We are a small research group that tests landing sensors and guidance software in real descents. We need a reusable test rocket that takes off and lands upright, with a wheeled ground carriage.

1. Quantity: one vehicle a year.
2. Payload: 30 kg, within a circle of 500 mm. Instruments bolt down with M6 screws on a 75 mm grid.
3. Engine thrust: 3.2 kN at full power. It must throttle far enough to land nearly empty.
4. Endurance: at least 45 s of powered flight with full payload.
5. Control: thrust steerable by 6° each way in two planes, at 30°/s or more. The vehicle must also hold its heading.
6. Landing: touchdown at 1 m/s on flat concrete, then another flight the same day without replacing landing parts.
7. First flights are tethered. One tether must be able to hold the vehicle at full thrust.
8. The site stores liquid oxygen, alcohol, kerosene, and helium and nitrogen at 300 bar. Our permit allows 25 bar working pressure in propellant tanks.
9. Ground power and chargers are 48 V DC.
10. On a radio command, or if power fails, the engine must stop and the tanks must vent.
11. On its carriage it must roll through a door 2.2 m wide and 4.0 m high. Empty, with carriage, it may weigh 250 kg.
12. It works outdoors in dust, from 0 to 40 °C.
13. Cost: €300,000 for material and bought units. Special tooling may take €10,000 of that.
14. Our own shop, a machining and welding shop with two fitters, builds it. It has no means of laying up composites.

# The design

## What 3.2 kN has to lift

Thrust fixes the mass: 3,200 / 9.81 = 326 kg hovers, and I want a tenth left for climbing, so lift-off is at 295 kg. The budget is 147 kg dry, 8 kg of instruments and 24 kg of carriage, 179 kg together. The detailed pieces come nearer to 205 kg, because of steel braces and gas piping, so I size with that. Without the carriage, and with 30 kg of payload (6 kg of it already counted), 88 kg of propellant and 2 kg of helium, it gives about 295 kg.

Other load cases:

- landing at about 205 kg and 1 m/s
- full thrust against one tether
- 25 bar in both tanks

## Feeding the engine without pumps

| Choice | Taken | Loses, and why |
|---|---|---|
| Feed | helium pressure | Pumps allow thinner tanks, but need a drive and fast seals developed first |
| Gas | helium | Nitrogen condenses against liquid oxygen at 25 bar |
| Fuel | alcohol | Kerosene leaves coke in narrow cooling slots |
| Tanks | two equal spheres, stacked | Cylinders of this radius and wall see twice the stress; four smaller spheres double the outlets and valves |
| Legs | fixed | Folding adds joints, and the door doesn't require it |
| Landing energy | gas-and-oil struts | Crushable cores must be replaced after each landing |

A sphere of 318 mm radius and 5 mm wall carries 2.5 × 315.5 / (2 × 5) = 79 MPa at its mean radius. Equal tanks let one spinning mandrel form all four halves, which keeps tooling down. Each holds 128 l but is filled to a standpipe 60 mm below centre: 46 l, or 52 kg of oxygen and 36 kg of alcohol. Four 10.5 l bottles at 300 bar hold 12,600 bar·l; filling both empty tanks to 25 bar takes 6,400. Real helium at 300 bar is about 12 % less, which leaves some 4,700 for cold shrinkage, the roll jets, the purge and what stays in the bottles. These have to be summed, and larger bottles taken if they come to more.

## An engine on a tight pressure budget

The throat is 47 mm across after rounding. At 14 bar and a thrust coefficient of 1.3 it gives 1.4 × 1,757 × 1.3 = 3.2 kN. Fuel starts at 25 bar and loses about 3 in filter, valves and lines, 3.3 in the cooling slots and 4 in the injector. That leaves 0.7 bar for the throttle, the thinnest margin in the vehicle. In its 9 mm bore the fuel runs at 13 m/s, a velocity head of 0.7 bar that is mostly lost, so nothing is in hand: seat, poppet and the valve body's bore must be made wider.

The liner is copper with a 2.5 mm hot wall. Its 44 slots of 0.8 × 2.4 mm carry 0.67 kg/s at 10 m/s. It hangs by its top flange and grows downward through a sliding seal.

At half flow the injector drop falls to about 1 bar against 7 in the chamber, 14 %. Stable burning there needs a hot test.

## One drive for four jobs

Two gimbal actuators and two throttles share motor, bearings, housing and servo board. Their ball nuts have one size, but the throttles' run dry for oxygen service, so screws and nuts are separate spares.

- **Force:** 0.42 N m × 0.9 × 2π / 2 mm = 1.19 kN continuous. The ball screw limits the peak to 2.4 kN.
- **Travel:** 7° needs up to 22.7 mm; the stops allow 24.
- **Torque and speed:** the lever varies from 176 to 188 mm over the swing, so the worst values are about 210 N m and 39°/s.
- **Inertia:** rotor, shaft and nut, about 3 × 10⁻⁵ kg m², act like 300 kg at the rod, or 10 kg m² at the gimbal. The engine adds roughly 3. At 210 N m, 30°/s takes about 0.03 s.
- **Structure:** each gimbal pin carries 1.6 kN of thrust, and 3.9 kN with both actuators at their peak, 67 MPa in shear at its M10 thread. Bending governs there: with the bush's middle 6.5 mm away it makes about 480 MPa, against a yield of 1,080 in 12.9 steel; preload and fatigue are still to be added. Eight 28 mm tubes take the thrust to the oxygen tank.

Liquid pressure pushes a throttle open with about 100 N; the drive shuts it with 400 N. Four helium jets on two opposite struts control roll.

## Feet that must slide

Each foot hangs on one strut and two braces. As it moves outward and up, the strut shortens only 0.16 mm per mm of foot travel. Nitrogen at 40 bar on a 34 mm piston gives 3.6 kN, which becomes 0.84 kN upright at the foot. At lift-off mass a foot carries 0.72 kN, so the vehicle stands with its struts extended.

Twenty millimetres of stroke stores about 335 J in four struts. Landing brings 103 J of motion and about 175 J of height, so half the 40 mm stroke is enough if all four feet land together. PTFE soles let the feet skid. The strut buckles at 13.5 kN and sees 7.2 kN at its stop.

The feet span 2.49 m across a diagonal. I put them on the corners of a square carriage, which rolls side-on and is 1.83 m wide over its lips.

## Pieces and how they are made

| Family | Material | Process and what it asks |
|---|---|---|
| Tank halves | aluminium 6061-T6 | spun soft, solution-treated, welded, then aged as one |
| Bay frames, cage, thrust tubes | aluminium 6061-T6 | sawn, the cage's rings rolled, welded in jigs; plane cuts |
| Cradles, panels | aluminium 5052-H32 | laser-cut, cradles bent and rolled; no lay-up |
| Gimbal ring, hub, blocks, collar | aluminium 7075-T6 | milled from plate |
| Liner | copper | turned in two pieces, sawn slots, brazed |
| Injector | brass C360 | turned and drilled |
| Strut bodies / sliders | aluminium 6061-T6 / 7075-T6 | turned; the strut's long tube is sawn |
| Braces, carriage | mild steel S235 | sawn, with turned brace ends and laser-cut plates, and welded |
| Nozzle cover | PA12 | powder-printed, no mould |

Steel suits the braces because stiffness governs them: 20 × 2 mm tube buckles at 4.9 kN over 1,407 mm, where 16 × 2.5 mm would at 2.6. At full stroke it passes the strut's gland nut with 1 mm to spare, so the next size up would touch.

Valves, regulators, bottles, motors, bearings, ball screws, rod ends, castors, flight computer and radio are bought. The power and servo boards are our own design.

## Wires, hoses and loss of power

Two 24 V packs in series give 48 V. A capped socket on the switch panel joins them ahead of the main switch, through a 15 A fuse, so that a charger or the site's supply can feed packs and vehicle; without it the packs would have to come out for charging. One harness runs round the fuel tank and down the right side to the servo box beside the gimbal; fire-sleeved leads go on to the drives. The propellant hoses lie in shallow curves so the engine can swing.

Without power, springs shut both outlets and open both vents, and normally open valves purge the engine. The radio's abort contact does the same. The two tanks have different fill couplings, so a hose can't go on the wrong one.

## Building and servicing it

1. Weld the tanks complete, the oxygen tank with its lugs and thrust frame, then age them; fit the oxygen tank's valves and insulation.
2. Build the engine aside, hang it from the thrust plate and pin its actuators.
3. Fit legs, then bay frames and gas piping while the bay is open.
4. Fit bottles, fuel tank, avionics, panels and cage.
5. Leak-test and sweep the gimbal.

The engine comes out downward after four M8 screws, two actuator pins and its hoses and leads. The soles unscrew.

## Check against the brief

| Need | Verdict |
|---|---|
| One a year | not shown; the two fitters' hours have to be added up |
| 30 kg, 500 mm, M6 grid | met; 610 mm deck, 75 mm grid, with six of its holes taken by the deck's and radio's own screws and eight closed from below by the deck's beams; the lidar's bracket unscrews to clear the circle |
| 3.2 kN and throttling | open: full thrust needs the wider fuel throttle; hovering nearly empty takes 2.0 kN with payload and 1.8 with only the 6 kg of it already counted, 56 %, to be tested |
| 45 s | fuel lasts 36 / 0.67 = 54 s at full thrust; that the helium does too isn't shown |
| 6°, 30°/s | met: 7°, 39°/s at the worst place |
| Heading | to be tested; jets estimated at 10 N m |
| 1 m/s, reuse | met by sum for a level touchdown, 278 J against 335; one foot landing first must be calculated before the drop test |
| One tether | missed for a tether that snatches. A steady pull holds by sum: straight down, a brace takes about 2.3 kN, and with a slant of 10° any way 3.8, against 4.9; a 16 mm tube would buckle at 5° inward or 2° sideways. The tether still needs a shock absorber, which the model doesn't have: it must hold 1.4 kN, full thrust less the empty vehicle's weight, and give way below 1.8 kN, which buckles a brace at 10°; its stroke has to be worked out from the tether's slack and the climbing speed. The tether clamp's grip is to be tested |
| 25 bar, site fluids | fluids met; pressure not yet shown: the plain wall's 79 MPa is under the 105 or so at which 6061 yields as welded, but bosses and leg lugs need their own sums; proof test needed. The relief valves open at 28 bar; whether the permit allows that has to be asked |
| 48 V | met: the vehicle runs on 48 V, and its switch panel has a socket for ground power and charging |
| Abort | met by layout; to be tested |
| Door | met: 1.87 m with castor pedals swung out, 3.63 m high |
| 250 kg | met: about 205 kg |
| Dust, 0 to 40 °C | to be tested |
| €300,000, tooling €10,000 | not costed, quotes must come first; pressure feed, shared drives, one mandrel and plain aluminium serve it |
| Own shop | met for machining and welding; laser cutting, spinning, heat treatment, plating, anodising, printing and circuit boards are bought in |

Weak spots, still open:

- The fuel side has only 0.7 bar for its throttle, whose bore must grow.
- A tether that snatches, or slants more than about 18°, can buckle a brace. This bars any tethered firing until it is cured.
- The feet need ground they can slide on, so the vehicle lands on concrete and is lifted on to its carriage.
- With all struts home the nozzle is only 53 mm above the ground, and the throttles' drain plugs 37 mm.
- Copper temperature, estimated below 350 °C, depends on a fuel film and 1 % silicone oil. Only a hot firing can prove it.

design.py (build123d, millimetres) builds the pieces and their assembly, and ends with product, the parts list, where each made piece names the folder of its shop programs. Its other words: bodies: what moves as one, the first standing still; joins: how the copies of a body hold; joints: a tree, each at 0 in the pose drawn; stops: copies that meet at the end of a range; loops: pins that close a linkage; couples: gears, screws, belts and cables; cables: drawn only; order: each copy with the way it comes from, and how far; show: about six seconds of the product at work; carries: the load of its use; yearly: how many are made in a year; spec: the ratings, loads, sizes and flows of such a product; drives: what moves each axis; tools: tool points with their payload; balances: it walks, flies, swims or balances. Part 1 of 7:

FILE: design.py
"""A reusable vertical-takeoff, vertical-landing test rocket on its ground dolly.

Helium presses alcohol (upper sphere) and liquid oxygen (lower sphere) into one throttled,
gimballed, fuel-cooled engine of 3.2 kN. Azimuths count from the near leg (-y) toward +x.
"""
import math
from contextlib import contextmanager

from build123d import *


def sind(angle):
    return math.sin(math.radians(angle))


def cosd(angle):
    return math.cos(math.radians(angle))


def tand(angle):
    return math.tan(math.radians(angle))


def leg_of(hypotenuse, other):
    return math.sqrt(hypotenuse**2 - other**2)


QUARTERS = (0, 90, 180, 270)
EIGHTHS = tuple(range(0, 360, 45))
BAY = 22.5  # from a post to the middle of the bay beside it

# ---------------------------------------------------------------- threads and screws
PITCH = {3: 0.5, 4: 0.7, 5: 0.8, 6: 1, 8: 1.25, 10: 1.5, 16: 2}
CLEAR = {3: 3.4, 4: 4.5, 5: 5.5, 6: 6.6, 8: 9, 10: 10.2}
CAP_HEAD = {3: (5.5, 2.5), 4: (7, 3), 5: (8.5, 4), 6: (10, 5), 8: (13, 6)}  # across, key
BUTTON_HEAD = {3: (5.7, 1.65, 2), 4: (7.6, 2.2, 2.5), 5: (9.5, 2.75, 3), 6: (10.5, 3.3, 4)}  # across, high, key
FLATS = {6: 10, 10: 16, 12: 18, 16: 24}
LOCK_NUT = {6: (5.2, 7), 10: (8.4, 11.4)}  # hexagon, whole height
BOLT_THREAD = 14  # on a close-tolerance bolt
EDGE = 0.5  # lead-in chamfer

# ---------------------------------------------------------------- dolly
Z_SOLE = 150
DOLLY_CORNER = 1284  # each foot stands 10 clear of its two lips
DOLLY_SIDE = DOLLY_CORNER * math.sqrt(2)
RAIL, RAIL_WALL, RAIL_CORNER = 30, 2, 4
CORNER_PLATE, CORNER_PLATE_T = 180, 4
CASTOR_PLATE, CASTOR_PLATE_T = 130, 8
LIP_L, LIP_H, LIP_T, LIP_UP, LIP_LEAD, LIP_SLOPE = 150, 20, 5, 12, 4, 30
CASTOR_AT, CASTOR_PEDAL = 76, (-52, 0, -22.8)

# ---------------------------------------------------------------- tanks
TANK_R = 318
TANK_T = 5  # a sphere: 25 bar gives 79 MPa in the wall
Z_LOX, Z_FUEL = 1440, 2510
GIRTH_H, GIRTH_T = 20, 6
BOSS_HOLE, BOSS_D, BOSS_IN, BOSS_OUT = 60, 80, 309, 345
PORT, PORT_PITCH, PORT_STUD = 27, 2, 16  # ISO 9974-1 flat-faced M27 x 2 port
SIDE_PORT_AT, SIDE_PORT_THREAD, SIDE_SPOT_D, RISER_D, RISER_R = 24, 12, 22, 8, 22  # a boss's two side ports
# A tank is filled until its standpipe overflows: 46 l, which is 52 kg of oxygen or 36 kg of alcohol.
# With 30 kg of payload, of which the lidar, its computer and the camera are 6, the vehicle then lifts off at 295 kg.
FILL_LEVEL, STANDPIPE_IN = -60, 8  # from the tank's centre
RIB_T, RIB_W, RIB_FROM, RIB_TOP, RIB_HALF_ARC = 6, 45, -50, 2, 19  # behind the struts' forks
LUG_PAD_D, LUG_PAD_T, LUG_PAD_HOLE, LUG_PAD_LATITUDE = 110, 6, 12, -42  # under the braces' lugs
DIFFUSER_D, DIFFUSER_L, DIFFUSER_BORE, DIFFUSER_STUD, DIFFUSER_HOLE, DIFFUSER_ROWS = 36, 40, 16, 14, 6, (-10, -22)
BAFFLE_T, BAFFLE_W, BAFFLE_FROM, BAFFLE_TO, BAFFLE_HOLE = 2, 90, -60, 40, 40
VANE_R, VANE_H = 110, 75
PAD_UP, PAD_TOP, PAD_W, PAD_T = 108, 132, 72, 4
CLINCH_HOLE = 8.7
TRAY_R, TRAY_L, TRAY_W, TRAY_T, TRAY_HOLES = 333, 150, 100, 4, 136
IMU, IMU_LATITUDE = (122, 108, 56), 47
RADOME, RADOME_BASE, RADOME_AZIMUTH = (120, 150, 105), 32, 225
GORES, GORE_R, GORE_T = 24, 316.5, 8  # the felt is pressed a little flat on the shell
GORE_TOP, GORE_OVER_PAD, GORE_UNDER_PAD, GORE_OVER_LUG, GORE_BOTTOM = 78, 26, 8, -32, -54  # latitudes

# ---------------------------------------------------------------- frames and cage
TUBE, TUBE_WALL = 25, 2
RIVET_NUT_HOLE, RIVET_NUT_HEAD, RIVET_NUT_L, RIVET_NUT_THREAD = 7, 0.6, 9, 5.5  # M5, reduced head, as set
SLEEVE_D, SLEEVE_HOLE = 10, 10.1  # where a screw passes through a tube
FRAME_R = 340
POST_R = FRAME_R - TUBE / 2
PAD_R = FRAME_R - TUBE
Z_BAY = Z_LOX + PAD_UP - TUBE / 2
BAY_POST_L = Z_FUEL - Z_LOX - 2 * PAD_UP + TUBE
Z_CAGE = Z_FUEL + PAD_UP - TUBE / 2
Z_MID_RING, Z_TOP_RING, Z_APEX = 2858, 3200, 3556
Z_PAYLOAD = Z_MID_RING + 2 * TUBE
RING_BOLT_TURN = 7
BAR, BAR_FOOT_R, BAR_TOP_R = 20, 325, 33
BAR_RISE = Z_APEX - Z_TOP_RING - 2 * TUBE
BAR_L = math.hypot(BAR_FOOT_R - BAR_TOP_R, BAR_RISE)
BAR_LEAN = math.degrees(math.atan2(BAR_FOOT_R - BAR_TOP_R, BAR_RISE))
APEX_D, APEX_T = 94, 10
Z_DISC, DISC_R, DISC_D, DISC_T, DISC_HOLES, DISC_HOLE = 3425, 285, 205, 2, 110, 8.5
ARM_ROOT = BAR_TOP_R + (Z_APEX - Z_DISC + BAR / 2) * tand(BAR_LEAN) + BAR / 2 / cosd(BAR_LEAN)
ARM_L = DISC_R + DISC_HOLES / 2 + 15 - ARM_ROOT
DECK_D, DECK_T, DECK_GRID = 610, 5, 75  # M6 payload grid
BEAM_X, BEAM_L, DECK_BOLT_Y = 1.5 * DECK_GRID, 630, 2.5 * DECK_GRID
Z_DECK = Z_PAYLOAD + TUBE + DECK_T
LIDAR_POST_R, LIDAR_POST_H, LIDAR_FOOT, LIDAR_ARM, LIDAR_TILT, LIDAR_W, LIDAR_T = 290, 127, 125, 100, 45, 50, 5
LIDAR_FOOT_HOLES, LIDAR_ARM_HOLES = (80, 110), (35, 80)
LIDAR, LIDAR_AT, RADIO, PAYLOAD_BOX = (76, 215, 60), 5, (100, 180, 100), (150, 164, 120)

# ---------------------------------------------------------------- bottles and cradles
BOTTLE_AT, BOTTLE_R, Z_BOTTLE, BOTTLE_L = 270, 90, 1675, 585
Z_TEE, TEE_HALF, TEE_SOCKET, NECK_THREAD, ADAPTER_H = 2290, 30, 12, 18, 14
REGULATOR_AT, REGULATOR_DROP, REGULATOR_PORT = (0, -13, -14), 88, 28
CLAMP_W, CLAMP_H, CLAMP_T, CLAMP_SCREWS = 30, 45, 5, 31  # two screws draw a regulator's lug and a plate on to the bar between them
MAIN_REGULATOR_D, MAIN_REGULATOR_H, MAIN_REGULATOR_IN, MAIN_PORT_AT, MAIN_PORT_OUT = 64, 112, 12, 40, 52
GAS_TUBE, SMALL_TUBE = 8, 4
CRADLE_T, CRADLE_BEND, CRADLE_WRAP, CRADLE_FLANK = 1.5, 4, 52, 4
CRADLE_LAND = FRAME_R + RIVET_NUT_HEAD
Z_CRADLE, CRADLE_H, SCALLOP_R, SCALLOP_DEPTH = 1566, 714, 110, 112
CRADLE_SCREWS = (1591, 1816, 2041, 2260)
HOOK_TAPE, HOOK_TAPES_AT = (18, 50, 2), (1740, 1930, 2120)
BANDS, BAND_W, BAND_T, BAND_SLOT_AT = (1830, 2110), 16, 0.8, 80
WASHER_T = 1.5

# ---------------------------------------------------------------- bay equipment
TAB_Y, TAB_X, TAB_T, TAB_W = 310, 96, 5, 24
TAB_ROOT = POST_R * sind(BAY) - TUBE / 2 / cosd(BAY) + (TAB_Y - TAB_T - POST_R * cosd(BAY)) * tand(BAY)
PANEL_W, PANEL_T = 224, 3
Z_SWITCHES, PANEL_H, PANEL_ROWS = 1748, 135, (14, 92)
SWITCHES = [(23 * (k - 3.5), -36) for k in range(8)] + [(x, -80) for x in (-74, -52, 52, 74)] + [(x, -117) for x in (-24, 0, 24)]
METERS, METER_CUT = ((-21, -74), (21, -74)), (34, 18)
GROUND_SOCKET, GROUND_SOCKET_D, GROUND_SOCKET_L, GROUND_FLANGE, GROUND_SCREW = (-52, -110), 15, 26, (32, 20, 2), 12  # for ground power and charging
LAMPS, LAMP_D, LAMP_L = [(x, y + 18) for x, y in SWITCHES], 5, 12
Z_GAUGES, GAUGE_CUT = 1790, 42
GAUGES = [(x, -40) for x in (-58, 0, 58)] + [(x, -100) for x in (-29, 29)]
Z_BATTERIES, BATTERY_PLATE_H, BATTERY = 1990, 260, (78, 220, 70)
FILTER_RAIL, ARMING_RAIL, VALVE_RAIL = (3 * BAY, 1782), (3 * BAY, 2290), (7 * BAY, 2020)
MANIFOLD_RAIL, VENT_RAIL = (11 * BAY, 2140), (11 * BAY, 1700)
CROSS_RAILS = (FILTER_RAIL, ARMING_RAIL, VALVE_RAIL, MANIFOLD_RAIL, VENT_RAIL)
CROSS_T, RAIL_UNIT_X, RAIL_LUG_HOLES, RAIL_UNIT_OUT = 5, 75, (25, 43), 20
RAIL_NEAR, RAIL_FAR = (RAIL_UNIT_X - x for x in RAIL_LUG_HOLES[::-1])
GAS_FILTER_HALF, HAND_VALVE_HALF = 85, 110
MANIFOLD_BAR, MANIFOLD_UP, MANIFOLD_OUT, MANIFOLD_PORTS = 18, 22, 32, 5
DISTRIBUTOR, DISTRIBUTOR_PORTS, DISTRIBUTOR_PITCH, DISTRIBUTOR_Y, NIPPLE_L = (84, 24, 15.5), 7, 11, 99, 10
VENT_CLAMP, VENT_SPAN, VENT_CLAMP_GAP = (46, 24, 12), 26, 1
Z_AVIONICS, AVIONICS, AVIONICS_BACK = 2008, (120, 328, 80), 253
AVIONICS_EARS = (2150, 1828)
CASE_WALL, CASE_FLOOR, CASE_CORNER, LID_T = 7, 5, 11, 3
STIFFENER_X, STIFFENER_Y, STIFFENER_PITCH = 40, 32, 77
STIFFENER_W, STIFFENER_T = 10, 5
PLUGS, PLUG_THREAD = ((-22, 56), (22, 56), (-34, 21), (34, 21)), 20
PLUG_H, BOOT_H = 26, 58
STANDOFF_H, BOARD_T = 20, 1.6
POWER_BOARD, COMPUTER, SERVO_BOARD, BOARD_INSET = (96, 150), (90.17, 95.89), (92, 76), 5
PC104_HOLES = ((5.08, 5.08), (85.09, 5.08), (8.89, 90.81), (82.55, 90.81))  # PC/104, from the card's corner
POWER_BOARD_AT, COMPUTER_AT, SERVO_BOARDS_AT = 50, -90, (-41, 41)
POWER_SOCKETS = {"battery": (-32, -68), "drives": (-27, 68), "instruments": (-15, 68), "valves": (10, 68), "computer": (8, -66), "arming": (-42, -8), "abort": (-42, 2)}  # pin 1
SERVO_SOCKETS = {"supply": (-30, 32), "motor": (-13.2, -30.5), "halls": (6, 33), "encoder": (21, 33), "bus": (41, 12)}  # pin 1
ENGINE_BOX, ENGINE_BOX_AT, ENGINE_BOX_TILT, ENGINE_LID_T = (115, 185, 75), (240, 25, 985), 13, 5
GLAND, GLAND_PITCH, GLAND_H, GLAND_SPOT_D = 12, 1.5, 22, 18
LID_GLANDS, FLOOR_GLANDS, ROOF_GLANDS = ((-14, -62), (18, -62)), ((-20, 35), (20, 35)), ((25, 35),)
BRACKET_W, BRACKET_T, BRACKET_FROM, BRACKET_UP, BRACKET_HOLES = 60, 5, 100, 110, 36
THICK_BEND = 8  # inside radius in sheet of 5

# ---------------------------------------------------------------- legs
PIN, BALL_W, SLOT_W = 10, 14, 14.2
CLEVIS_W, CLEVIS_H, CLEVIS_R, SLOT_DOWN = 38, 30, 13, 17
LUG_W = 28
SPACER_D, SPACER_T = 13, 2  # beside an actuator's upper eye, so that it can lean
SIDE_WASHER_D, SIDE_WASHER_T = 14, 4  # between the foot's fork and a brace's eye
TONGUE_FROM, FORK_FLATS, FORK_FLATS_TO, FOOT_LUG_T = 20, 30, 24, 12  # from the pins
WIDE_SLOT = SLOT_W + 2 * SPACER_T
EYE_OUT, EYE_STUD, JAM_T = 24, 48, 5  # from a rod end's centre to the face that it is screwed into, and to its tip
FOOT_R, FOOT_D, FOOT_T = 1190, 112, 5
SOLE_D, SOLE_T, SOLE_BOLT_R, SOLE_SINK, SUNK_HEAD = 104, 5, 40, 2, 9  # a foot must skid 84 outward for 20 of stroke; the screws' heads lie 2 inside the sole
Z_FOOT_PIN = Z_SOLE + SOLE_T + FOOT_T + CLEVIS_H
STRUT_LATITUDE = -6
STRUT_TOP = Vector(0, -(TANK_R + CLEVIS_H) * cosd(STRUT_LATITUDE), Z_LOX + (TANK_R + CLEVIS_H) * sind(STRUT_LATITUDE))
FOOT_PIN = Vector(0, -FOOT_R, Z_FOOT_PIN)
STRUT_L = (STRUT_TOP - FOOT_PIN).length
BRACE_TOP = Vector(148, -215, 1197)
BRACE_FOOT = FOOT_PIN + Vector((FORK_FLATS + BALL_W) / 2 + SIDE_WASHER_T, 0, 0)
BRACE_L = (BRACE_TOP - BRACE_FOOT).length - 2 * EYE_OUT
BRACE_D, BRACE_WALL = 20, 2  # buckles at 4.9 kN; at full stroke it passes the gland nut with 1 to spare
BRACE_END_L, BRACE_SPIGOT_L = 28, 10
LUG_PAD_OUT = Vector(sind(45) * cosd(LUG_PAD_LATITUDE), -cosd(45) * cosd(LUG_PAD_LATITUDE), sind(LUG_PAD_LATITUDE))
LUG_BEVEL = math.degrees(math.asin(LUG_PAD_OUT.X))
LUG_H = ((BRACE_TOP - Vector(0, 0, Z_LOX)).dot(LUG_PAD_OUT) - TANK_R - LUG_PAD_T) / cosd(LUG_BEVEL)
STRUT_D, STRUT_WALL, SPIGOT_L, CAP_L = 40, 2, 15, 50
# 73 ml of nitrogen at 40 bar hold a strut out with 3.6 kN, and with 7.2 kN at its stop. A foot carries 0.72 kN at lift-off;
# its stroke begins at 0.84 kN without friction, and at 1.2 kN with the sole's 0.3 on concrete.
STROKE = 40
SLIDER_D, PISTON_D, PISTON_L, SLIDER_FOOT_D = 30, 34, 70, 34
SLIDER_STUD, SLIDER_STUD_L, CROSS_PIN, CROSS_PIN_AT = 18, 22, 5, 7
S_SLIDER, S_GLAND, S_KEY, S_BARREL, S_CHAMBER, S_TUBE = 60, 113, 118, 123, 265, 385  # along the strut from the foot's pin
GAS_BORE, GAS_BORE_L, CHARGE_POCKET, CHARGE_AT, CHARGE_BORE = 32, 80, 16, 103, 4
GLAND_NUT_D, GLAND_NUT_L, BARREL_THREAD = 48, 25, 20
ORIFICE, ORIFICE_POCKET = 2.5, 30  # stops a touchdown of 1 m/s in 20 of stroke, with 5.5 kN at most
SPANNER_HOLE, SPANNER_DEPTH = 4, 4  # for a hook spanner
S_JETS, JET_CLAMP_T, JET_SPAN, JET_SEAT = 1340, 20, 56, 26
CAMERA_LEG = 90
Z_BEAM, BEAM_W, BEAM_H, BEAM_PLATE_T, BEAM_PLATE = 1125, 25, 50, 6, (90, 130)
S_BEAM = STRUT_L * (Z_BEAM - Z_FOOT_PIN) / (STRUT_TOP.Z - Z_FOOT_PIN)
BEAM_R = FOOT_R + (-STRUT_TOP.Y - FOOT_R) * S_BEAM / STRUT_L
STRAP_T, STRAP_W, STRAP_GAP, STRAP_HOLES, STRAP_SPAN = 2, 18, 1, 70, 100
BEAM_SIDE = STRUT_D / 2 + BEAM_PLATE_T
CAMERA_BEAM_L = (BEAM_R - 45) * math.sqrt(2)
CAMERA_PLATE_T, CAMERA_ALONG, CAMERA_TILT = 3, 350, 40
CAMERA_UP, CAMERA_HOLES, CAMERA_SLOT_HOLES = 52, (-60, -25), (-45, 10)

# ---------------------------------------------------------------- thrust frame and gimbal
Z_GIMBAL, GIMBAL_RANGE = 885, 7
Z_THRUST, THRUST_T, THRUST_SIDE, THRUST_HOLE = Z_GIMBAL + CLEVIS_H, 12, 276, 170
THRUST_TUBE_D, THRUST_TUBE_WALL = 28, 2.5
THRUST_FOOT = Vector(92, -118, Z_THRUST + THRUST_T)
THRUST_HEAD = Vector(55, -150, Z_LOX - leg_of(TANK_R - 0.2, math.hypot(55, 150)))
RING_FLATS, RING_WALL, RING_T = 200, 24, 26
BUSH_OD, GIMBAL_PIN, BUSH_FLANGE, GIMBAL_PIN_THREAD = 14, 12, 1, 16
SHOULDER_L = RING_WALL + BUSH_FLANGE + 0.2
BLOCK_W, BLOCK_DOWN, BLOCK_HOLES = 70, 15, 48
BLOCK_R = RING_FLATS / 2 + BUSH_FLANGE + RING_WALL / 2
HUB_L, HUB_W, HUB_HOLES = RING_FLATS - 2 * RING_WALL - 2 * BUSH_FLANGE, 44, 28
ACTUATOR_TOP_R, ACTUATOR_FOOT_R, Z_COLLAR = 190, 96, 545
ACTUATOR_L = math.hypot(ACTUATOR_TOP_R - ACTUATOR_FOOT_R, Z_GIMBAL - Z_COLLAR)
ACTUATORS = (45, 135)

# ---------------------------------------------------------------- engine, from the nozzle's exit up
# Tanks at 25 bar give 0.67 kg/s of fuel and 0.93 kg/s of oxygen, 14 bar in the chamber (L* 1 m), and 3.2 kN.
# The fuel loses 4 bar in the injector, 3.3 in the slots and 3 in filter, valves and lines, which leaves its throttle 0.7 in hand.
# The fuel carries 1 % of silicone oil, and a fifth of it is laid on the wall as a film. At half of Bartz's flux it takes up 200 kW, and the copper stays under 350 C.
Z_EXIT = 385
JACKET_L, JACKET_R, JACKET_BORE_R, FLANGE_R, JACKET_WAIST = 300, 68, 57, 74, (181, 274)
# The lip's O-ring rides on the skirt of a stainless ring that the cold fuel washes: its seat stays near 65 C beside copper at 290 C.
SEAL_RING_R, SEAL_RING_BORE_R, SEAL_RING_WEB, SEAL_RING_SKIRT, SEAL_RING_H, SEAL_RING_PLAY = 50, 41.5, 3, 2, 10, 0.2
JACKET_LIP, JACKET_LIP_R, LIP_RING = 11, SEAL_RING_R + SEAL_RING_PLAY, 7
EXIT_R, THROAT_R, CHAMBER_R, THROAT_AT, CHAMBER_AT, THROAT_ROUND, SHOULDER_ROUND = 38.5, 22.5, 52, 58, 129, 20, 10
LINER_FLOAT, LINER_FOOT, LINER_WALL, LINER_PLAY = 2, 6, 2.5, 0.1  # hot, the liner grows 1.3 down through the jacket's lip
LINER_JOINT, LINER_LAP, MIXING_W, LINER_FLANGE_R, LINER_FLANGE_T, GASKET_T = 138, 6, 6, 60, 6, 1.5
CHANNELS, CHANNEL_W, CHANNEL_FROM, CHANNEL_SAW_D = 44, 0.8, 12, 25  # coolant slots: 10 m/s
CORD, GROOVE_W, GROOVE_DEPTH = 2.5, 3.3, 2  # O-rings, squeezed 20 %
FACE_SEAL = 3  # the section of the head's two seals, each in an open counterbore
SADDLE, SADDLE_DAM, SADDLE_RING, SADDLE_GAP = (14.5, 127), 113, 117, 3
FUEL_INLET_AT, LOX_INLET_AT, PURGE_AZIMUTH = 102, 358, 180
IGNITER_AT, IGNITER_R, IGNITER_TILT = 314, 70, 15
LINE_PORT, LINE_PITCH, LINE_D, LINE_STUD = 14, 1.5, 12, 10  # M14 x 1.5 ports, and the vents' tube of 12
FEED_PORT, FEED_D, FEED_BORE, FEED_STUD, FEED_FLATS = 18, 16, 13, 9, 22  # M18 x 1.5 ports for the propellants' tube of 16
FACE_AT, DOME_AT, DOME_TOP, DOME_R, DOME_FLANGE = 286, 328, 376, 54, 10
PLENUM_R, PLENUM_TOP, TORCH_BORE, TORCH_POCKET, TORCH_POCKET_H = 33, 368, 5, (22, 14), 17
ORIFICES, VEE_R, VEE_W, VEE_SLOPE, JET_GAP = 24, 35, 12, 30, 8  # each pair of jets meets at 60 degrees, 7 from its mouths
FUEL_ORIFICE, LOX_ORIFICE, FUEL_SLANT, LOX_SLANT = 1.35, 1.55, 38, 22  # 4 bar across each
FILM_ORIFICE, FILM_R, FILM_SLANT = 0.65, 49, 8
LOX_FEED, LOX_FEED_R, LOX_FEED_TO, FACE_T, FUEL_GALLERY_R, FUEL_GALLERY_W = 4, 27.5, 294, 4.5, 40, 4
HEAD_BOLT_R, PLATE_BOLT_R = 68, 45
ENGINE_PLATE_D, ENGINE_PLATE_T, POST_D, SOLENOID_R = 150, 8, 50, 60
POST_L = Z_GIMBAL - RING_T / 2 - Z_EXIT - DOME_TOP - ENGINE_PLATE_T
COLLAR_T, COLLAR_R, COLLAR_SLIT, COLLAR_EAR = 26, 79, 3, 106
THROTTLE_AT, THROTTLES = 125, (315, 225)  # fuel, oxygen
COVER_T, COVER_H, COVER_PLAY = 4, 18, 0.5
COVER_PAD, COVER_PAD_AT, COVER_PAD_SQUEEZE = (16, 10, 3), 10, 0.8  # three pads of sponge let go at about 30 N
STRETCH = 0.975  # a fire sleeve's bore, as a share of what it is pulled over
IGNITER_D, IGNITER_L, SENSOR_H, SOLENOID_H, SOLENOID_STUD, CHECK_VALVE_L = 44, 108, 62, 44, 13, 30

# ---------------------------------------------------------------- the linear drive of actuators and throttles, from its rear forward
DRIVE_R, DRIVE_L = 31, 90
STATOR_R, STATOR, ROTOR_R = 25, (32, 46), 13
BEARINGS_AT, BEARING_W, BEARING_R, JOURNAL_R, BEARING_NIP = 58, 12, 21, 10, 0.1  # a preloaded pair of 7004, clamped by the spigot before the flange lands
NUT_AT = BEARINGS_AT + 2 * BEARING_W
NUT_L, NUT_R, NUT_THREAD, SCREW_R, LEAD, SCREW_STUD = 22, 13, 16, 5, 2, 10
SHAFT_FROM, SHAFT_BORE, SHAFT_FLOOR = 11, 11, 21
SHAFT_TAIL_R, SHAFT_FLATS, SHAFT_HEXAGON_L, NUT_FLATS = 9, 15, 10, 22  # a socket holds the shaft from the open rear while a spanner tightens the ball nut
REAR_BOLT_R, FRONT_BOLT_R, DRIVE_GLAND_AT, DRIVE_SPOT_R = 28, 26, 15, 29.5
CAP_T, CAP_SPIGOT, NOSE_FLANGE, NECK_R = 8, 3, 10, 19
ACTUATOR_SLEEVE, THROTTLE_SLEEVE, NOSE_SLEEVE, SLEEVE_T = (27, 104), (52, 134), (116, 196), 4
BOOT_TAPER = (110, 126)  # a throttle's sleeve is drawn in to the bonnet's neck, and sheds what falls on it
THROTTLE_CAP_R, THROTTLE_CAP_H, DRAIN_R = 24, 16, 19  # a throttle's housing breathes and drains at its lowest place
BUFFER_D, BUFFER_BORE, BUFFER_T, STOP_T = 24, 16.5, 4, 5  # the stops: a buffer takes the rotor's 2 J with 3 kN
NUT_END = NUT_AT + NUT_L
NOSE_END, ROD_D, ROD_TAIL, ROD_KEY_AT, ROD_TRAVEL = 223, 16, 48, 170, 24
ROD_FROM = NUT_END + ROD_TRAVEL + BUFFER_T + STOP_T
ROD_TO = ACTUATOR_L - 2 * EYE_OUT - EYE_OUT
ROD_BUSH_D, ROD_BUSH_L, WIPER_D, WIPER_L = 18, 25, 24, 5
DOG_D, DOG_L, DOG_SCREW_L, KEYWAY_W, KEYWAY_DEPTH, KEYWAY_SPARE = 4, 3, 12, 4.1, 1.5, 3  # the dog never reaches a keyway's end
BONNET_SHOULDER, BONNET_THREAD_D, BONNET_THREAD_L, BONNET_LAND, BONNET_TIP_D = 136, 24, 11, 181, 19
CAGE_FROM, CAGE_D, CAGE_BORE, CAGE_WINDOW = 187, 18.5, 15.5, 8
VALVE_AT = BONNET_SHOULDER + COLLAR_T
VALVE_SIDE, VALVE_L, VALVE_INLET_AT = 45, 66, 195.5
CAGE_GALLERY_D, CAGE_GALLERY_W = 25, 15  # feeds the cage's windows, wherever its thread leaves them
TAP_PORT, TAP_PITCH, TAP_STUD, TAP_L, TAP_UP = 10, 1, 8, 18, 15  # M10 x 1 ports for the igniter's feed, the relief valve and the purge
STEM_D, STEM_TAIL, STEM_KEY_AT, THROTTLE_TRAVEL = 12, 70, 128, 8
STEM_FROM = NUT_END + THROTTLE_TRAVEL + BUFFER_T + STOP_T
SEAL_H, SEAL_W, STEM_BUSH_L, WEB_L = 1.5, 3, 10, 8  # a seal and a bush lie either side of a web
WEEP_D, COLLAR_WEEP, SPOUT_IN, SPOUT_OUT = 3, 4.1, 7, 25
WEEP_AT = BONNET_SHOULDER + COLLAR_T / 2
SEAT_AT, SEAT_T, SEAT_BORE, POPPET_ANGLE, SEAT_GIVE = 205, 2, 9, 30, 0.1
BONNET_END = SEAT_AT - 0.2
Z_THROTTLE = Z_COLLAR - COLLAR_T / 2 - BONNET_SHOULDER

# ---------------------------------------------------------------- rigid lines: corners, and a bend radius at each
# Seamless stainless tube, by its outside: wall and bend radius. 4 x 0.5 and 8 x 1 are rated 310 bar, 12 x 1 200 bar and 16 x 1 150 bar.
TUBING = {SMALL_TUBE: (0.5, 10), GAS_TUBE: (1, 16), LINE_D: (1, 24), FEED_D: (1, 32)}
ELBOW_UP, SOCKET_IN, SOCKET_L, SMALL_SOCKET_L, HOSE_END_L = 24, 16, 12, 8, 34
THROTTLE_XY = THROTTLE_AT * sind(45)
Z_THROTTLE_OUT = Z_THROTTLE + VALVE_AT + VALVE_L + ELBOW_UP
LINE_BEND, SPOT_DEPTH = TUBING[FEED_D][1], 1.5
FUEL_LOOP = [(-THROTTLE_XY - SOCKET_IN, -THROTTLE_XY, Z_THROTTLE_OUT), (-180, -THROTTLE_XY, Z_THROTTLE_OUT),
             (-180, 0, Z_EXIT + FUEL_INLET_AT), (SPOT_DEPTH - JACKET_R - SOCKET_IN, 0, Z_EXIT + FUEL_INLET_AT)]
LOX_LOOP = [(-THROTTLE_XY - SOCKET_IN, THROTTLE_XY, Z_THROTTLE_OUT), (-172, THROTTLE_XY, Z_THROTTLE_OUT),
            (-172, 0, Z_EXIT + LOX_INLET_AT), (SPOT_DEPTH - DOME_R - SOCKET_IN, 0, Z_EXIT + LOX_INLET_AT)]
TANK_VALVE_PORT, TANK_VALVE_SOCKET, TANK_VALVE_NECK, VALVE_ACTUATOR_L, VALVE_ACTUATOR_AT, FILTER_L, RELIEF_L = 36, 33, 42, 66, 17, 45, 60
TANK_VALVE_SIDE, SWIVEL_H = 44, 18  # the stud's hexagon of 36 takes a spanner 15 thick
BONNET_L = 100  # of the oxygen tank's two valves: it passes 0.023 W/K, and their packing and actuators stay above 0 C
DOWN_R, DOWN_ARC, DOWN_FROM, DOWN_TO, DOWN_TAIL = 120, 342, 55, -35, 70
Z_DOWN = Z_FUEL - BOSS_OUT - FILTER_L - TANK_VALVE_PORT
DOWN_SPAN = DOWN_ARC / cosd((DOWN_FROM - DOWN_TO) / 2)
DOWNCOMER = [(0, -TANK_VALVE_SOCKET, Z_DOWN), (0, -DOWN_R, Z_DOWN),
             (0, -DOWN_R, Z_LOX + (DOWN_ARC - DOWN_R * cosd(DOWN_FROM)) / sind(DOWN_FROM)),
             (0, -DOWN_SPAN * cosd((DOWN_FROM + DOWN_TO) / 2), Z_LOX + DOWN_SPAN * sind((DOWN_FROM + DOWN_TO) / 2)),
             (0, -DOWN_ARC * cosd(DOWN_TO) - DOWN_TAIL * sind(DOWN_TO), Z_LOX + DOWN_ARC * sind(DOWN_TO) - DOWN_TAIL * cosd(DOWN_TO))]
DOWNCOMER_BENDS = [LINE_BEND, LINE_BEND, DOWN_ARC]
STAY_T, STAY_SLOT, STAY_SLOT_AT, TIE_W, TIE_T = 3, (3, 6), 328, 4.6, 0.3
HARNESS_D, HARNESS_GAP, HARNESS_LATITUDE = 13, 9, -7.5  # the harnesses round the fuel tank
DROP_R, DROP_AZIMUTH, DROP_POST, DROP_TOP = 350, 81, 90, 2320  # and down beside a bay post
RIGHT_TIES, LEFT_TIES, DROP_TIES = range(0, 61, 6), range(-42, -61, -6), range(DROP_TOP, 1580, -35)
TANK_CLIPS, POST_CLIPS = [*RIGHT_TIES[::5], LEFT_TIES[1]], DROP_TIES[::4]
HARNESS_LOOP, CLIP_W, CLIP_T = HARNESS_D / 2 - 0.2, 12, 2  # the clips' cushions grip the harness
HELIUM_ARC = [(TEE_HALF - TEE_SOCKET, -BOTTLE_AT, 0), (BOTTLE_AT, -BOTTLE_AT, 0), (BOTTLE_AT, TEE_SOCKET - TEE_HALF, 0)]
HELIUM_BEND = 225

UP = (Align.CENTER, Align.CENTER, Align.MIN)
DOWN = (Align.CENTER, Align.CENTER, Align.MAX)


# ================================================================ drawing aids
def facing(origin, z_dir, x_dir=None):
    """The place at origin whose z points along z_dir, with x as near to x_dir as it can be."""
    z = Vector(z_dir).normalized()
    if x_dir is None:
        return Location(Plane(Vector(origin), z_dir=z))
    return Location(Plane(Vector(origin), Vector(x_dir) - z * z.dot(Vector(x_dir)), z))


def polar(radius, azimuth, z=0):
    return Vector(radius * sind(azimuth), -radius * cosd(azimuth), z)


def radial(radius, azimuth, z=0):
    """The place on a cylinder about z, looking out, with x level."""
    return facing(polar(radius, azimuth, z), polar(1, azimuth), polar(1, azimuth + 90))


def rounded_path(corners, radii):
    """Straights through the corners, joined by arcs of these radii."""
    corners = [Vector(c) for c in corners]
    edges, at = [], corners[0]
    for before, corner, after, radius in zip(corners, corners[1:], corners[2:], radii):
        come, go = (corner - before).normalized(), (after - corner).normalized()
        reach = radius * tand(come.get_angle(go) / 2)
        edges.append(Edge.make_line(at, corner - come * reach))
        at = corner + go * reach
        if radius:
            edges.append(Edge.make_tangent_arc(corner - come * reach, come, at))
    return Wire([*edges, Edge.make_line(at, corners[-1])])


def half_section(points):
    """The face to revolve about z, from corners (r, z); a third number chamfers that corner."""
    corners = []
    for k, (r, z, *broken) in enumerate(points):
        here = Vector(r, 0, z)
        if broken:
            for other in (points[k - 1], points[(k + 1) % len(points)]):
                corners.append(here + (Vector(other[0], 0, other[1]) - here).normalized() * broken[0])
        else:
            corners.append(here)
    return Face(Wire.make_polygon(corners))


def straights(*points):
    """Straight edges through corners (r, z) or points."""
    return Wire.make_polygon([p if isinstance(p, Vector) else Vector(p[0], 0, p[1]) for p in points], False).edges()


def groove(radius, at, width=GROOVE_W, depth=GROOVE_DEPTH):
    """The corners of a groove in an outside face, going up."""
    return [(radius, at - width / 2), (radius - depth, at - width / 2), (radius - depth, at + width / 2), (radius, at + width / 2)]


def drill_point(d):
    return d / 2 / tand(59)


def drilled(d, depth):
    """A blind hole down from z = 0, with its drill point."""
    return Solid.revolve(half_section([(0, 0), (d / 2, 0), (d / 2, -depth), (0, -depth - drill_point(d))]), 360, Axis.Z)


def core_of(d, pitch=None):
    return round(d - (pitch or PITCH[d]) + 0.01, 1)


def tapped(d, depth, pitch=None):
    """A blind tapped hole down from z = 0; the core hole runs three pitches deeper."""
    core, floor = core_of(d, pitch), depth + 3 * (pitch or PITCH[d])
    corners = [(0, 0), (d / 2, 0), (d / 2, -depth), (core / 2, -depth), (core / 2, -floor), (0, -floor - drill_point(core))]
    return Solid.revolve(half_section(corners), 360, Axis.Z)


def hollow_square(size, wall):
    return Face.make_rect(size, size).make_holes([Wire.make_rect(size - 2 * wall, size - 2 * wall)])


def annulus(outer, inner):
    return Face(Wire.make_circle(outer), [Wire.make_circle(inner)])


def hexagon(flats, z=0):
    return Face(Wire.make_polygon([polar(flats / math.sqrt(3), 30 + 60 * k, z) for k in range(6)]))


def keyway(d, low, high):
    """The slot in which a dog screw keeps a rod from turning."""
    slot = SlotCenterToCenter(high - low, KEYWAY_W, 90, mode=Mode.PRIVATE).face()
    return Solid.extrude(radial(d / 2 - KEYWAY_DEPTH, 90, (low + high) / 2) * slot, (d, 0, 0))


def bent_strip(corners, thickness, radius):
    """The section of a bent sheet whose middle line runs through the corners (x, y)."""
    return strip_along(rounded_path(corners, [radius + thickness / 2] * len(corners)), thickness)


def strip_along(middle, thickness):
    sides = []
    for side in (1, -1):
        edges = []
        for edge in middle.order_edges():
            spots = [edge @ t + (edge % t).cross(Vector(0, 0, side * thickness / 2)) for t in (0, 0.5, 1)]
            edges.append(Edge.make_line(spots[0], spots[2]) if edge.geom_type == GeomType.LINE else Edge.make_three_point_arc(*spots))
        sides.append(edges)
    ends = [Edge.make_line(sides[0][k] @ t, sides[1][k] @ t) for k, t in ((0, 0), (-1, 1))]
    return Face(Wire([*sides[0], *sides[1], *ends]))


def board_holes(size, y=0):
    if size == COMPUTER:
        return [(across - size[0] / 2, y + up - size[1] / 2) for across, up in PC104_HOLES]
    return [(sx * (size[0] / 2 - BOARD_INSET), y + sy * (size[1] / 2 - BOARD_INSET)) for sx in (-1, 1) for sy in (-1, 1)]


def lid_holes(size, rows):
    """Screws down both long sides of a case's rim."""
    x, y = (size[0] - CASE_WALL) / 2, size[1] / 2 - CASE_WALL
    return [(side * x, y * (2 * k / (rows - 1) - 1)) for side in (-1, 1) for k in range(rows)]


AVIONICS_LID_HOLES = lid_holes(AVIONICS, 8) + [(0, side * (AVIONICS[1] - CASE_WALL) / 2) for side in (-1, 1)]
ENGINE_LID_HOLES = lid_holes(ENGINE_BOX, 3)
STIFFENER_HOLES = (-STIFFENER_PITCH, 0, STIFFENER_PITCH)
STIFFENER_SCREWS = [(side * STIFFENER_X, STIFFENER_Y + y) for side in (-1, 1) for y in STIFFENER_HOLES]


# ================================================================ dolly
def make_dolly_rail():
    with BuildPart() as rail:
        with BuildSketch():
            RectangleRounded(RAIL, RAIL, RAIL_CORNER)
            RectangleRounded(RAIL - 2 * RAIL_WALL, RAIL - 2 * RAIL_WALL, RAIL_CORNER - RAIL_WALL, mode=Mode.SUBTRACT)
        extrude(amount=DOLLY_SIDE / 2, both=True)
        for end in (1, -1):
            split(bisect_by=Plane((0, 0, end * (DOLLY_SIDE - RAIL) / 2), z_dir=(-1, 0, -end)))
    return rail.part


def make_corner_plate():
    with BuildPart() as plate:
        with BuildSketch():
            RectangleRounded(CORNER_PLATE, CORNER_PLATE, 3)
        extrude(amount=CORNER_PLATE_T)
    return plate.part


def make_dolly_lip():
    """Stands against the corner plate's edge; its bevel leads a foot in."""
    with BuildPart() as lip:
        with BuildSketch():
            x, y = LIP_T / 2, LIP_H / 2
            Polygon((-x, -y), (x, -y), (x, y - LIP_LEAD / tand(LIP_SLOPE)), (x - LIP_LEAD, y), (-x, y), align=None)
        extrude(amount=LIP_L)
    return lip.part


def make_castor_plate():
    with BuildPart() as plate:
        with BuildSketch():
            RectangleRounded(CASTOR_PLATE, CASTOR_PLATE, 5)
        extrude(amount=CASTOR_PLATE_T)
        with GridLocations(SWIVEL_CASTOR_BRAKE_HX, SWIVEL_CASTOR_BRAKE_HY, 2, 2):
            Hole(8 / 2)
    return plate.part


# ================================================================ tanks
def make_tank_half():
    with BuildPart() as half:
        Sphere(TANK_R)
        Sphere(TANK_R - TANK_T, mode=Mode.SUBTRACT)
        split(bisect_by=Plane.XY.offset(GIRTH_H / 2))
        Hole(BOSS_HOLE / 2)
    return half.part


def make_girth_ring():
    with BuildPart() as ring:
        extrude(annulus(TANK_R, TANK_R - GIRTH_T), GIRTH_H / 2, both=True)
    return ring.part


SIDE_AZIMUTHS = (0, 270)
SIDE_PORTS = [radial(BOSS_D / 2 - 2, azimuth, SIDE_PORT_AT) for azimuth in SIDE_AZIMUTHS]


def make_port_boss():
    """The valve's port lies on its axis; each side port reaches the tank by a riser of its own"""
    seat, spigot = leg_of(TANK_R, BOSS_HOLE / 2) - BOSS_IN, BOSS_HOLE / 2 - 0.2
    top = BOSS_OUT - BOSS_IN
    with BuildPart() as boss:
        revolve(half_section([(PORT / 2, 0), (spigot, 0, 1), (spigot, seat), (BOSS_D / 2, seat), (BOSS_D / 2, top, EDGE), (PORT / 2, top)]), Axis.Z)
        with Locations(*SIDE_PORTS):
            Cylinder(SIDE_SPOT_D / 2, 5, align=UP, mode=Mode.SUBTRACT)
            add(tapped(LINE_PORT, SIDE_PORT_THREAD, LINE_PITCH), mode=Mode.SUBTRACT)
        with Locations(*[facing(polar(RISER_R, azimuth), (0, 0, -1)) for azimuth in SIDE_AZIMUTHS]):
            add(drilled(RISER_D, SIDE_PORT_AT), mode=Mode.SUBTRACT)
    return boss.part


STANDPIPE_L = BOSS_IN + FILL_LEVEL + STANDPIPE_IN


def make_standpipe():
    """Stands in a riser of the lower boss, and sets the fill"""
    with BuildPart() as pipe:
        extrude(annulus(RISER_D / 2, RISER_D / 2 - 1), STANDPIPE_L)
    return pipe.part


def make_diffuser():
    """Spreads the helium sideways, so that it doesn't plough into the liquid"""
    relief = PORT / 2 - 0.75 * PORT_PITCH
    with BuildPart() as diffuser:
        revolve(half_section([(0, -DIFFUSER_L), (DIFFUSER_D / 2, -DIFFUSER_L, 2), (DIFFUSER_D / 2, 0, EDGE), (relief, 0), (relief, 4), (PORT / 2, 4),
                              (PORT / 2, DIFFUSER_STUD, 1.5), (0, DIFFUSER_STUD)]), Axis.Z)
        with Locations((0, 0, DIFFUSER_STUD)):
            add(drilled(DIFFUSER_BORE, DIFFUSER_STUD + DIFFUSER_L - 10), mode=Mode.SUBTRACT)
        with Locations(*[radial(0, azimuth, z) for azimuth in (0, 90) for z in DIFFUSER_ROWS]):
            Hole(DIFFUSER_HOLE / 2)
    return diffuser.part


def make_slosh_baffle():
    """A perforated fin, welded to the lower half and free of the girth and the upper half"""
    outer = TANK_R - TANK_T
    spot = lambda radius, angle: (radius * cosd(angle), radius * sind(angle))
    with BuildPart() as baffle:
        with BuildSketch():
            with BuildLine():
                ThreePointArc(spot(outer, BAFFLE_FROM), spot(outer, -30), spot(outer, -8))
                Line(spot(outer, -8), spot(outer - 4, -6))
                ThreePointArc(spot(outer - 4, -6), spot(outer - 4, 15), spot(outer - 4, BAFFLE_TO))
                Line(spot(outer - 4, BAFFLE_TO), spot(outer - BAFFLE_W, BAFFLE_TO))
                ThreePointArc(spot(outer - BAFFLE_W, BAFFLE_TO), spot(outer - BAFFLE_W, 0), spot(outer - BAFFLE_W, BAFFLE_FROM))
                Line(spot(outer - BAFFLE_W, BAFFLE_FROM), spot(outer, BAFFLE_FROM))
            make_face()
            with PolarLocations(outer - BAFFLE_W / 2, 5, BAFFLE_FROM + 10, BAFFLE_TO - BAFFLE_FROM):
                Circle(BAFFLE_HOLE / 2, mode=Mode.SUBTRACT)
        extrude(amount=BAFFLE_T / 2, both=True)
    return baffle.part


def make_vortex_vane():
    """Four of these stand over the outlet"""
    inner, clear = TANK_R - TANK_T, BOSS_HOLE / 2 + 10
    floor = lambda x: (x, -leg_of(inner, x))
    with BuildPart() as vane:
        with BuildSketch():
            with BuildLine():
                ThreePointArc(floor(clear), floor((clear + VANE_R) / 2), floor(VANE_R))
                Polyline(floor(VANE_R), (VANE_R, VANE_H - inner - 25), (VANE_R - 25, VANE_H - inner), (2, VANE_H - inner), (2, 15 - inner),
                         (clear - 8, 15 - inner), floor(clear))
            make_face()
        extrude(amount=BAFFLE_T / 2, both=True)
    return vane.part


def make_leg_rib():
    """Stands inside the oxygen tank behind a strut's fork, and leads its load down the wall"""
    outer, ring = TANK_R - TANK_T, TANK_R - GIRTH_T
    spot = lambda radius, angle: (radius * cosd(angle), radius * sind(angle))
    rim, inner = (leg_of(outer, GIRTH_H / 2 + 0.5), -GIRTH_H / 2 - 0.5), (ring - RIB_W, RIB_TOP)
    with BuildPart() as rib:
        with BuildSketch():
            with BuildLine():
                ThreePointArc(spot(outer, RIB_FROM), spot(outer, RIB_FROM / 2), rim)
                Polyline(rim, (ring, rim[1]), (ring, RIB_TOP), inner)
                ThreePointArc(inner, spot(ring - RIB_W, RIB_FROM / 2), spot(ring - RIB_W, RIB_FROM + 8))
                Line(spot(ring - RIB_W, RIB_FROM + 8), spot(outer, RIB_FROM))
            make_face()
        extrude(amount=RIB_T / 2, both=True)
    return rib.part


def make_girth_rib():
    """Lies across a leg rib's head, and spreads its load along the girth"""
    ring = TANK_R - GIRTH_T
    with BuildPart() as rib:
        with BuildSketch():
            with BuildLine():
                ThreePointArc(polar(ring, -RIB_HALF_ARC), polar(ring, 0), polar(ring, RIB_HALF_ARC))
                Polyline(*[polar(ring - back, turn * RIB_HALF_ARC) for back, turn in ((0, 1), (15, 1), (RIB_W, 0.2), (RIB_W, -0.2), (15, -1), (0, -1))])
            make_face()
        extrude(amount=RIB_T)
    return rib.part


LUG_PAD_LAND = LUG_PAD_D / 2 - 1
LUG_PAD_RIM = leg_of(TANK_R, LUG_PAD_LAND) - TANK_R


def make_lug_pad():
    """A doubler under the lugs of two braces, hollowed to the sphere, whose pole is its origin"""
    on_tank = lambda r: Vector(r, 0, leg_of(TANK_R, r) - TANK_R)
    hole = LUG_PAD_HOLE / 2
    rim = [on_tank(LUG_PAD_LAND), (LUG_PAD_D / 2, 0, LUG_PAD_RIM), (LUG_PAD_D / 2, 0, LUG_PAD_T - 1), (LUG_PAD_D / 2 - 1, 0, LUG_PAD_T), (hole, 0, LUG_PAD_T), on_tank(hole)]
    hollow = Edge.make_three_point_arc(on_tank(hole), on_tank(LUG_PAD_LAND / 2), on_tank(LUG_PAD_LAND))
    with BuildPart() as pad:
        revolve(Face(Wire([hollow, *Wire.make_polygon(rim, False).edges()])), Axis.Z)
    return pad.part


def make_line_stay():
    """Stands on the oxygen tank's girth between two gores; the downcomer is tied to it"""
    with BuildPart() as stay:
        with BuildSketch():
            with Locations((TANK_R, 0)):
                Rectangle(DOWN_ARC - FEED_D / 2 - 0.2 - TANK_R, GIRTH_H, align=(Align.MIN, Align.CENTER))
            with Locations((STAY_SLOT_AT, 0)):
                Rectangle(*STAY_SLOT, mode=Mode.SUBTRACT)
        extrude(amount=STAY_T / 2, both=True)
    return stay.part


PAD_SECTION = [(PAD_T / 2 - PAD_R, 40), (PAD_T / 2 - PAD_R, PAD_TOP - PAD_T / 2), (-280, PAD_TOP - PAD_T / 2)]


def make_frame_pad():
    """An angle whose two edges follow the sphere; its origin is the tank's centre."""
    with BuildPart() as pad:
        extrude(Plane.YZ * bent_strip(PAD_SECTION, PAD_T, PAD_T), PAD_W / 2, both=True)
        Cylinder(leg_of(TANK_R, PAD_TOP - PAD_T), 2 * TANK_R, mode=Mode.SUBTRACT)
        with Locations(radial(0, 0)):
            Hole(leg_of(TANK_R, PAD_R - PAD_T), TANK_R)
        with Locations(radial(PAD_R, 0, PAD_UP)):
            Hole(CLINCH_HOLE / 2, PAD_T)
    return pad.part


TRAY_SECTION = [(side * (TRAY_W - TRAY_T) / 2, z) for side, z in ((-1, -40), (-1, -TRAY_T / 2), (1, -TRAY_T / 2), (1, -40))]

def make_instrument_tray():
    with BuildPart() as tray:
        extrude(Plane.YZ * bent_strip(TRAY_SECTION, TRAY_T, TRAY_T), TRAY_L / 2, both=True)
        with Locations(radial(0, 0, -TRAY_R)):
            Hole(leg_of(TANK_R, TRAY_W / 2 - TRAY_T), TRAY_W)
        with GridLocations(TRAY_HOLES, 0, 2, 1):
            Hole(4 / 2)
    return tray.part


def gore(low, high, window=False):
    """A strip of the oxygen tank's wrap between two latitudes, about the tank's centre."""
    spot = lambda latitude: (-GORE_R, -GORE_R * cosd(latitude), GORE_R * sind(latitude))
    skin = Face.extrude(Edge.make_three_point_arc(spot(low), spot((low + high) / 2), spot(high)), (2 * GORE_R, 0, 0))
    with BuildPart() as wedge:
        with BuildSketch():
            Polygon((0, -1), (-400 * tand(180 / GORES), -401), (400 * tand(180 / GORES), -401), align=None)
        extrude(amount=2 * GORE_R, both=True)
        if window:
            with Locations(facing(polar(GORE_R * cosd(STRUT_LATITUDE), 0, GORE_R * sind(STRUT_LATITUDE)), STRUT_TOP - Vector(0, 0, Z_LOX), (1, 0, 0))):
                Box(CLEVIS_W + 8, 2 * CLEVIS_R + 8, 60, mode=Mode.SUBTRACT)
    skin = (skin & wedge.part).faces()[0]
    with BuildPart() as strip:
        thicken(skin, GORE_T if skin.normal_at().Y < 0 else -GORE_T)
    return strip.part


def make_long_gore():
    return gore(GORE_BOTTOM, GORE_TOP)


def make_side_gore():
    return gore(GORE_OVER_LUG, GORE_TOP)


def make_crown_gore():
    return gore(GORE_OVER_PAD, GORE_TOP)


def make_belt_gore():
    return gore(GORE_OVER_LUG, GORE_UNDER_PAD)


def make_leg_gore():
    return gore(GORE_BOTTOM, GORE_UNDER_PAD, window=True)


# ================================================================ bay frames, cage and pyramid
def make_bay_post():
    with BuildPart() as post:
        extrude(hollow_square(TUBE, TUBE_WALL), BAY_POST_L)
        with Locations(radial(0, 0, TUBE / 2), radial(0, 0, BAY_POST_L - TUBE / 2)):
            Hole(SLEEVE_HOLE / 2)
        with Locations(*[radial(TUBE / 2, 0, z - Z_BAY) for z in CRADLE_SCREWS]):
            Hole(RIVET_NUT_HOLE / 2, TUBE_WALL)
    return post.part


def make_crush_sleeve():
    """Welded into a tube and dressed flush, so that a screw doesn't flatten it"""
    with BuildPart() as sleeve:
        revolve(half_section([(CLEAR[6] / 2, -TUBE / 2), (SLEEVE_D / 2, -TUBE / 2, 1), (SLEEVE_D / 2, TUBE / 2, 1), (CLEAR[6] / 2, TUBE / 2)]), Axis.Z)
    return sleeve.part


CHEVRON_L = POST_R * tand(BAY) - TUBE / 2


def make_chevron_bar():
    with BuildPart() as bar:
        extrude(hollow_square(TUBE, TUBE_WALL), CHEVRON_L + TUBE)
        split(bisect_by=Plane((0, 0, CHEVRON_L), z_dir=(tand(BAY), 0, -1)))
    return bar.part


def make_frame_tab():
    with BuildPart() as tab:
        with BuildSketch():
            Circle(TAB_W / 2)
            Rectangle(TAB_ROOT - TAB_X, TAB_W, align=(Align.MIN, Align.CENTER))
        extrude(amount=TAB_T / 2, both=True)
        Hole(5 / 2)
    return tab.part


def make_cage_post():
    with BuildPart() as post:
        extrude(hollow_square(TUBE, TUBE_WALL), Z_MID_RING - Z_CAGE)
        with Locations(radial(0, 0, TUBE / 2)):
            Hole(SLEEVE_HOLE / 2)
    return post.part


def make_payload_post():
    with BuildPart() as post:
        extrude(hollow_square(TUBE, TUBE_WALL), Z_TOP_RING - Z_PAYLOAD)
    return post.part


def make_cage_ring():
    with BuildPart() as ring:
        with BuildSketch(Plane.XZ):
            with Locations((POST_R, TUBE / 2)):
                Rectangle(TUBE, TUBE)
                Rectangle(TUBE - 2 * TUBE_WALL, TUBE - 2 * TUBE_WALL, mode=Mode.SUBTRACT)
        revolve(axis=Axis.Z)
        with PolarLocations(POST_R, len(EIGHTHS), RING_BOLT_TURN):
            Hole(SLEEVE_HOLE / 2)
    return ring.part


def make_pyramid_bar():
    with BuildPart() as bar:
        extrude(hollow_square(BAR, TUBE_WALL), BAR_L / 2 + BAR, both=True)
        for end in (1, -1):
            split(bisect_by=Plane((0, 0, end * BAR_L / 2), z_dir=(end * tand(BAR_LEAN), 0, -end)))
    return bar.part


def make_apex_plate():
    with BuildPart() as plate:
        Cylinder(APEX_D / 2, APEX_T, align=UP)
        Hole(16.5 / 2)  # for the DIN 580 M16 lifting eye
    return plate.part


ARM_HOLES = [DISC_R - ARM_ROOT + side * DISC_HOLES / 2 for side in (-1, 1)]


def make_antenna_arm():
    with BuildPart() as arm:
        with Locations((0, 0, -BAR)):
            add(Solid.extrude(hollow_square(BAR, TUBE_WALL), (0, 0, ARM_L + BAR)))
        split(bisect_by=Plane((0, 0, 0), z_dir=(tand(BAR_LEAN), 0, 1)))
        with Locations(*[radial(BAR / 2, 90, z) for z in ARM_HOLES]):
            Hole(RIVET_NUT_HOLE / 2, TUBE_WALL)
    return arm.part


def make_antenna_disc():
    with BuildPart() as disc:
        Cylinder(DISC_D / 2, DISC_T, align=UP)
        with GridLocations(0, DISC_HOLES, 1, 2):
            Hole(DISC_HOLE / 2)  # clear of the rivet nuts' heads, so that it lies flat on its arm
    return disc.part


def make_deck_beam():
    with BuildPart() as beam:
        extrude(hollow_square(TUBE, TUBE_WALL), BEAM_L / 2, both=True)
        with Locations(radial(0, 0, DECK_BOLT_Y), radial(0, 0, -DECK_BOLT_Y)):
            Hole(SLEEVE_HOLE / 2)
    return beam.part


def make_deck():
    steps = [(k - 3.5) * DECK_GRID for k in range(8)]
    with BuildPart() as deck:
        with BuildSketch():
            Circle(DECK_D / 2)
            with Locations(*[(x, y) for x in steps for y in steps if math.hypot(x, y) < DECK_D / 2 - 25]):
                Circle(CLEAR[6] / 2, mode=Mode.SUBTRACT)
            with Locations(*[polar(LIDAR_POST_R - back, BAY) for back in LIDAR_FOOT_HOLES]):
                Circle(5 / 2, mode=Mode.SUBTRACT)
        extrude(amount=DECK_T)
    return deck.part


LIDAR_SEAT = facing((0, 0, LIDAR_POST_H), (0, -sind(LIDAR_TILT), cosd(LIDAR_TILT)), (1, 0, 0)) * Pos(0, 0, LIDAR_T / 2)
LIDAR_SECTION = [(LIDAR_FOOT, LIDAR_T / 2), (0, LIDAR_T / 2), (0, LIDAR_POST_H), (LIDAR_ARM * cosd(LIDAR_TILT), LIDAR_POST_H + LIDAR_ARM * sind(LIDAR_TILT))]
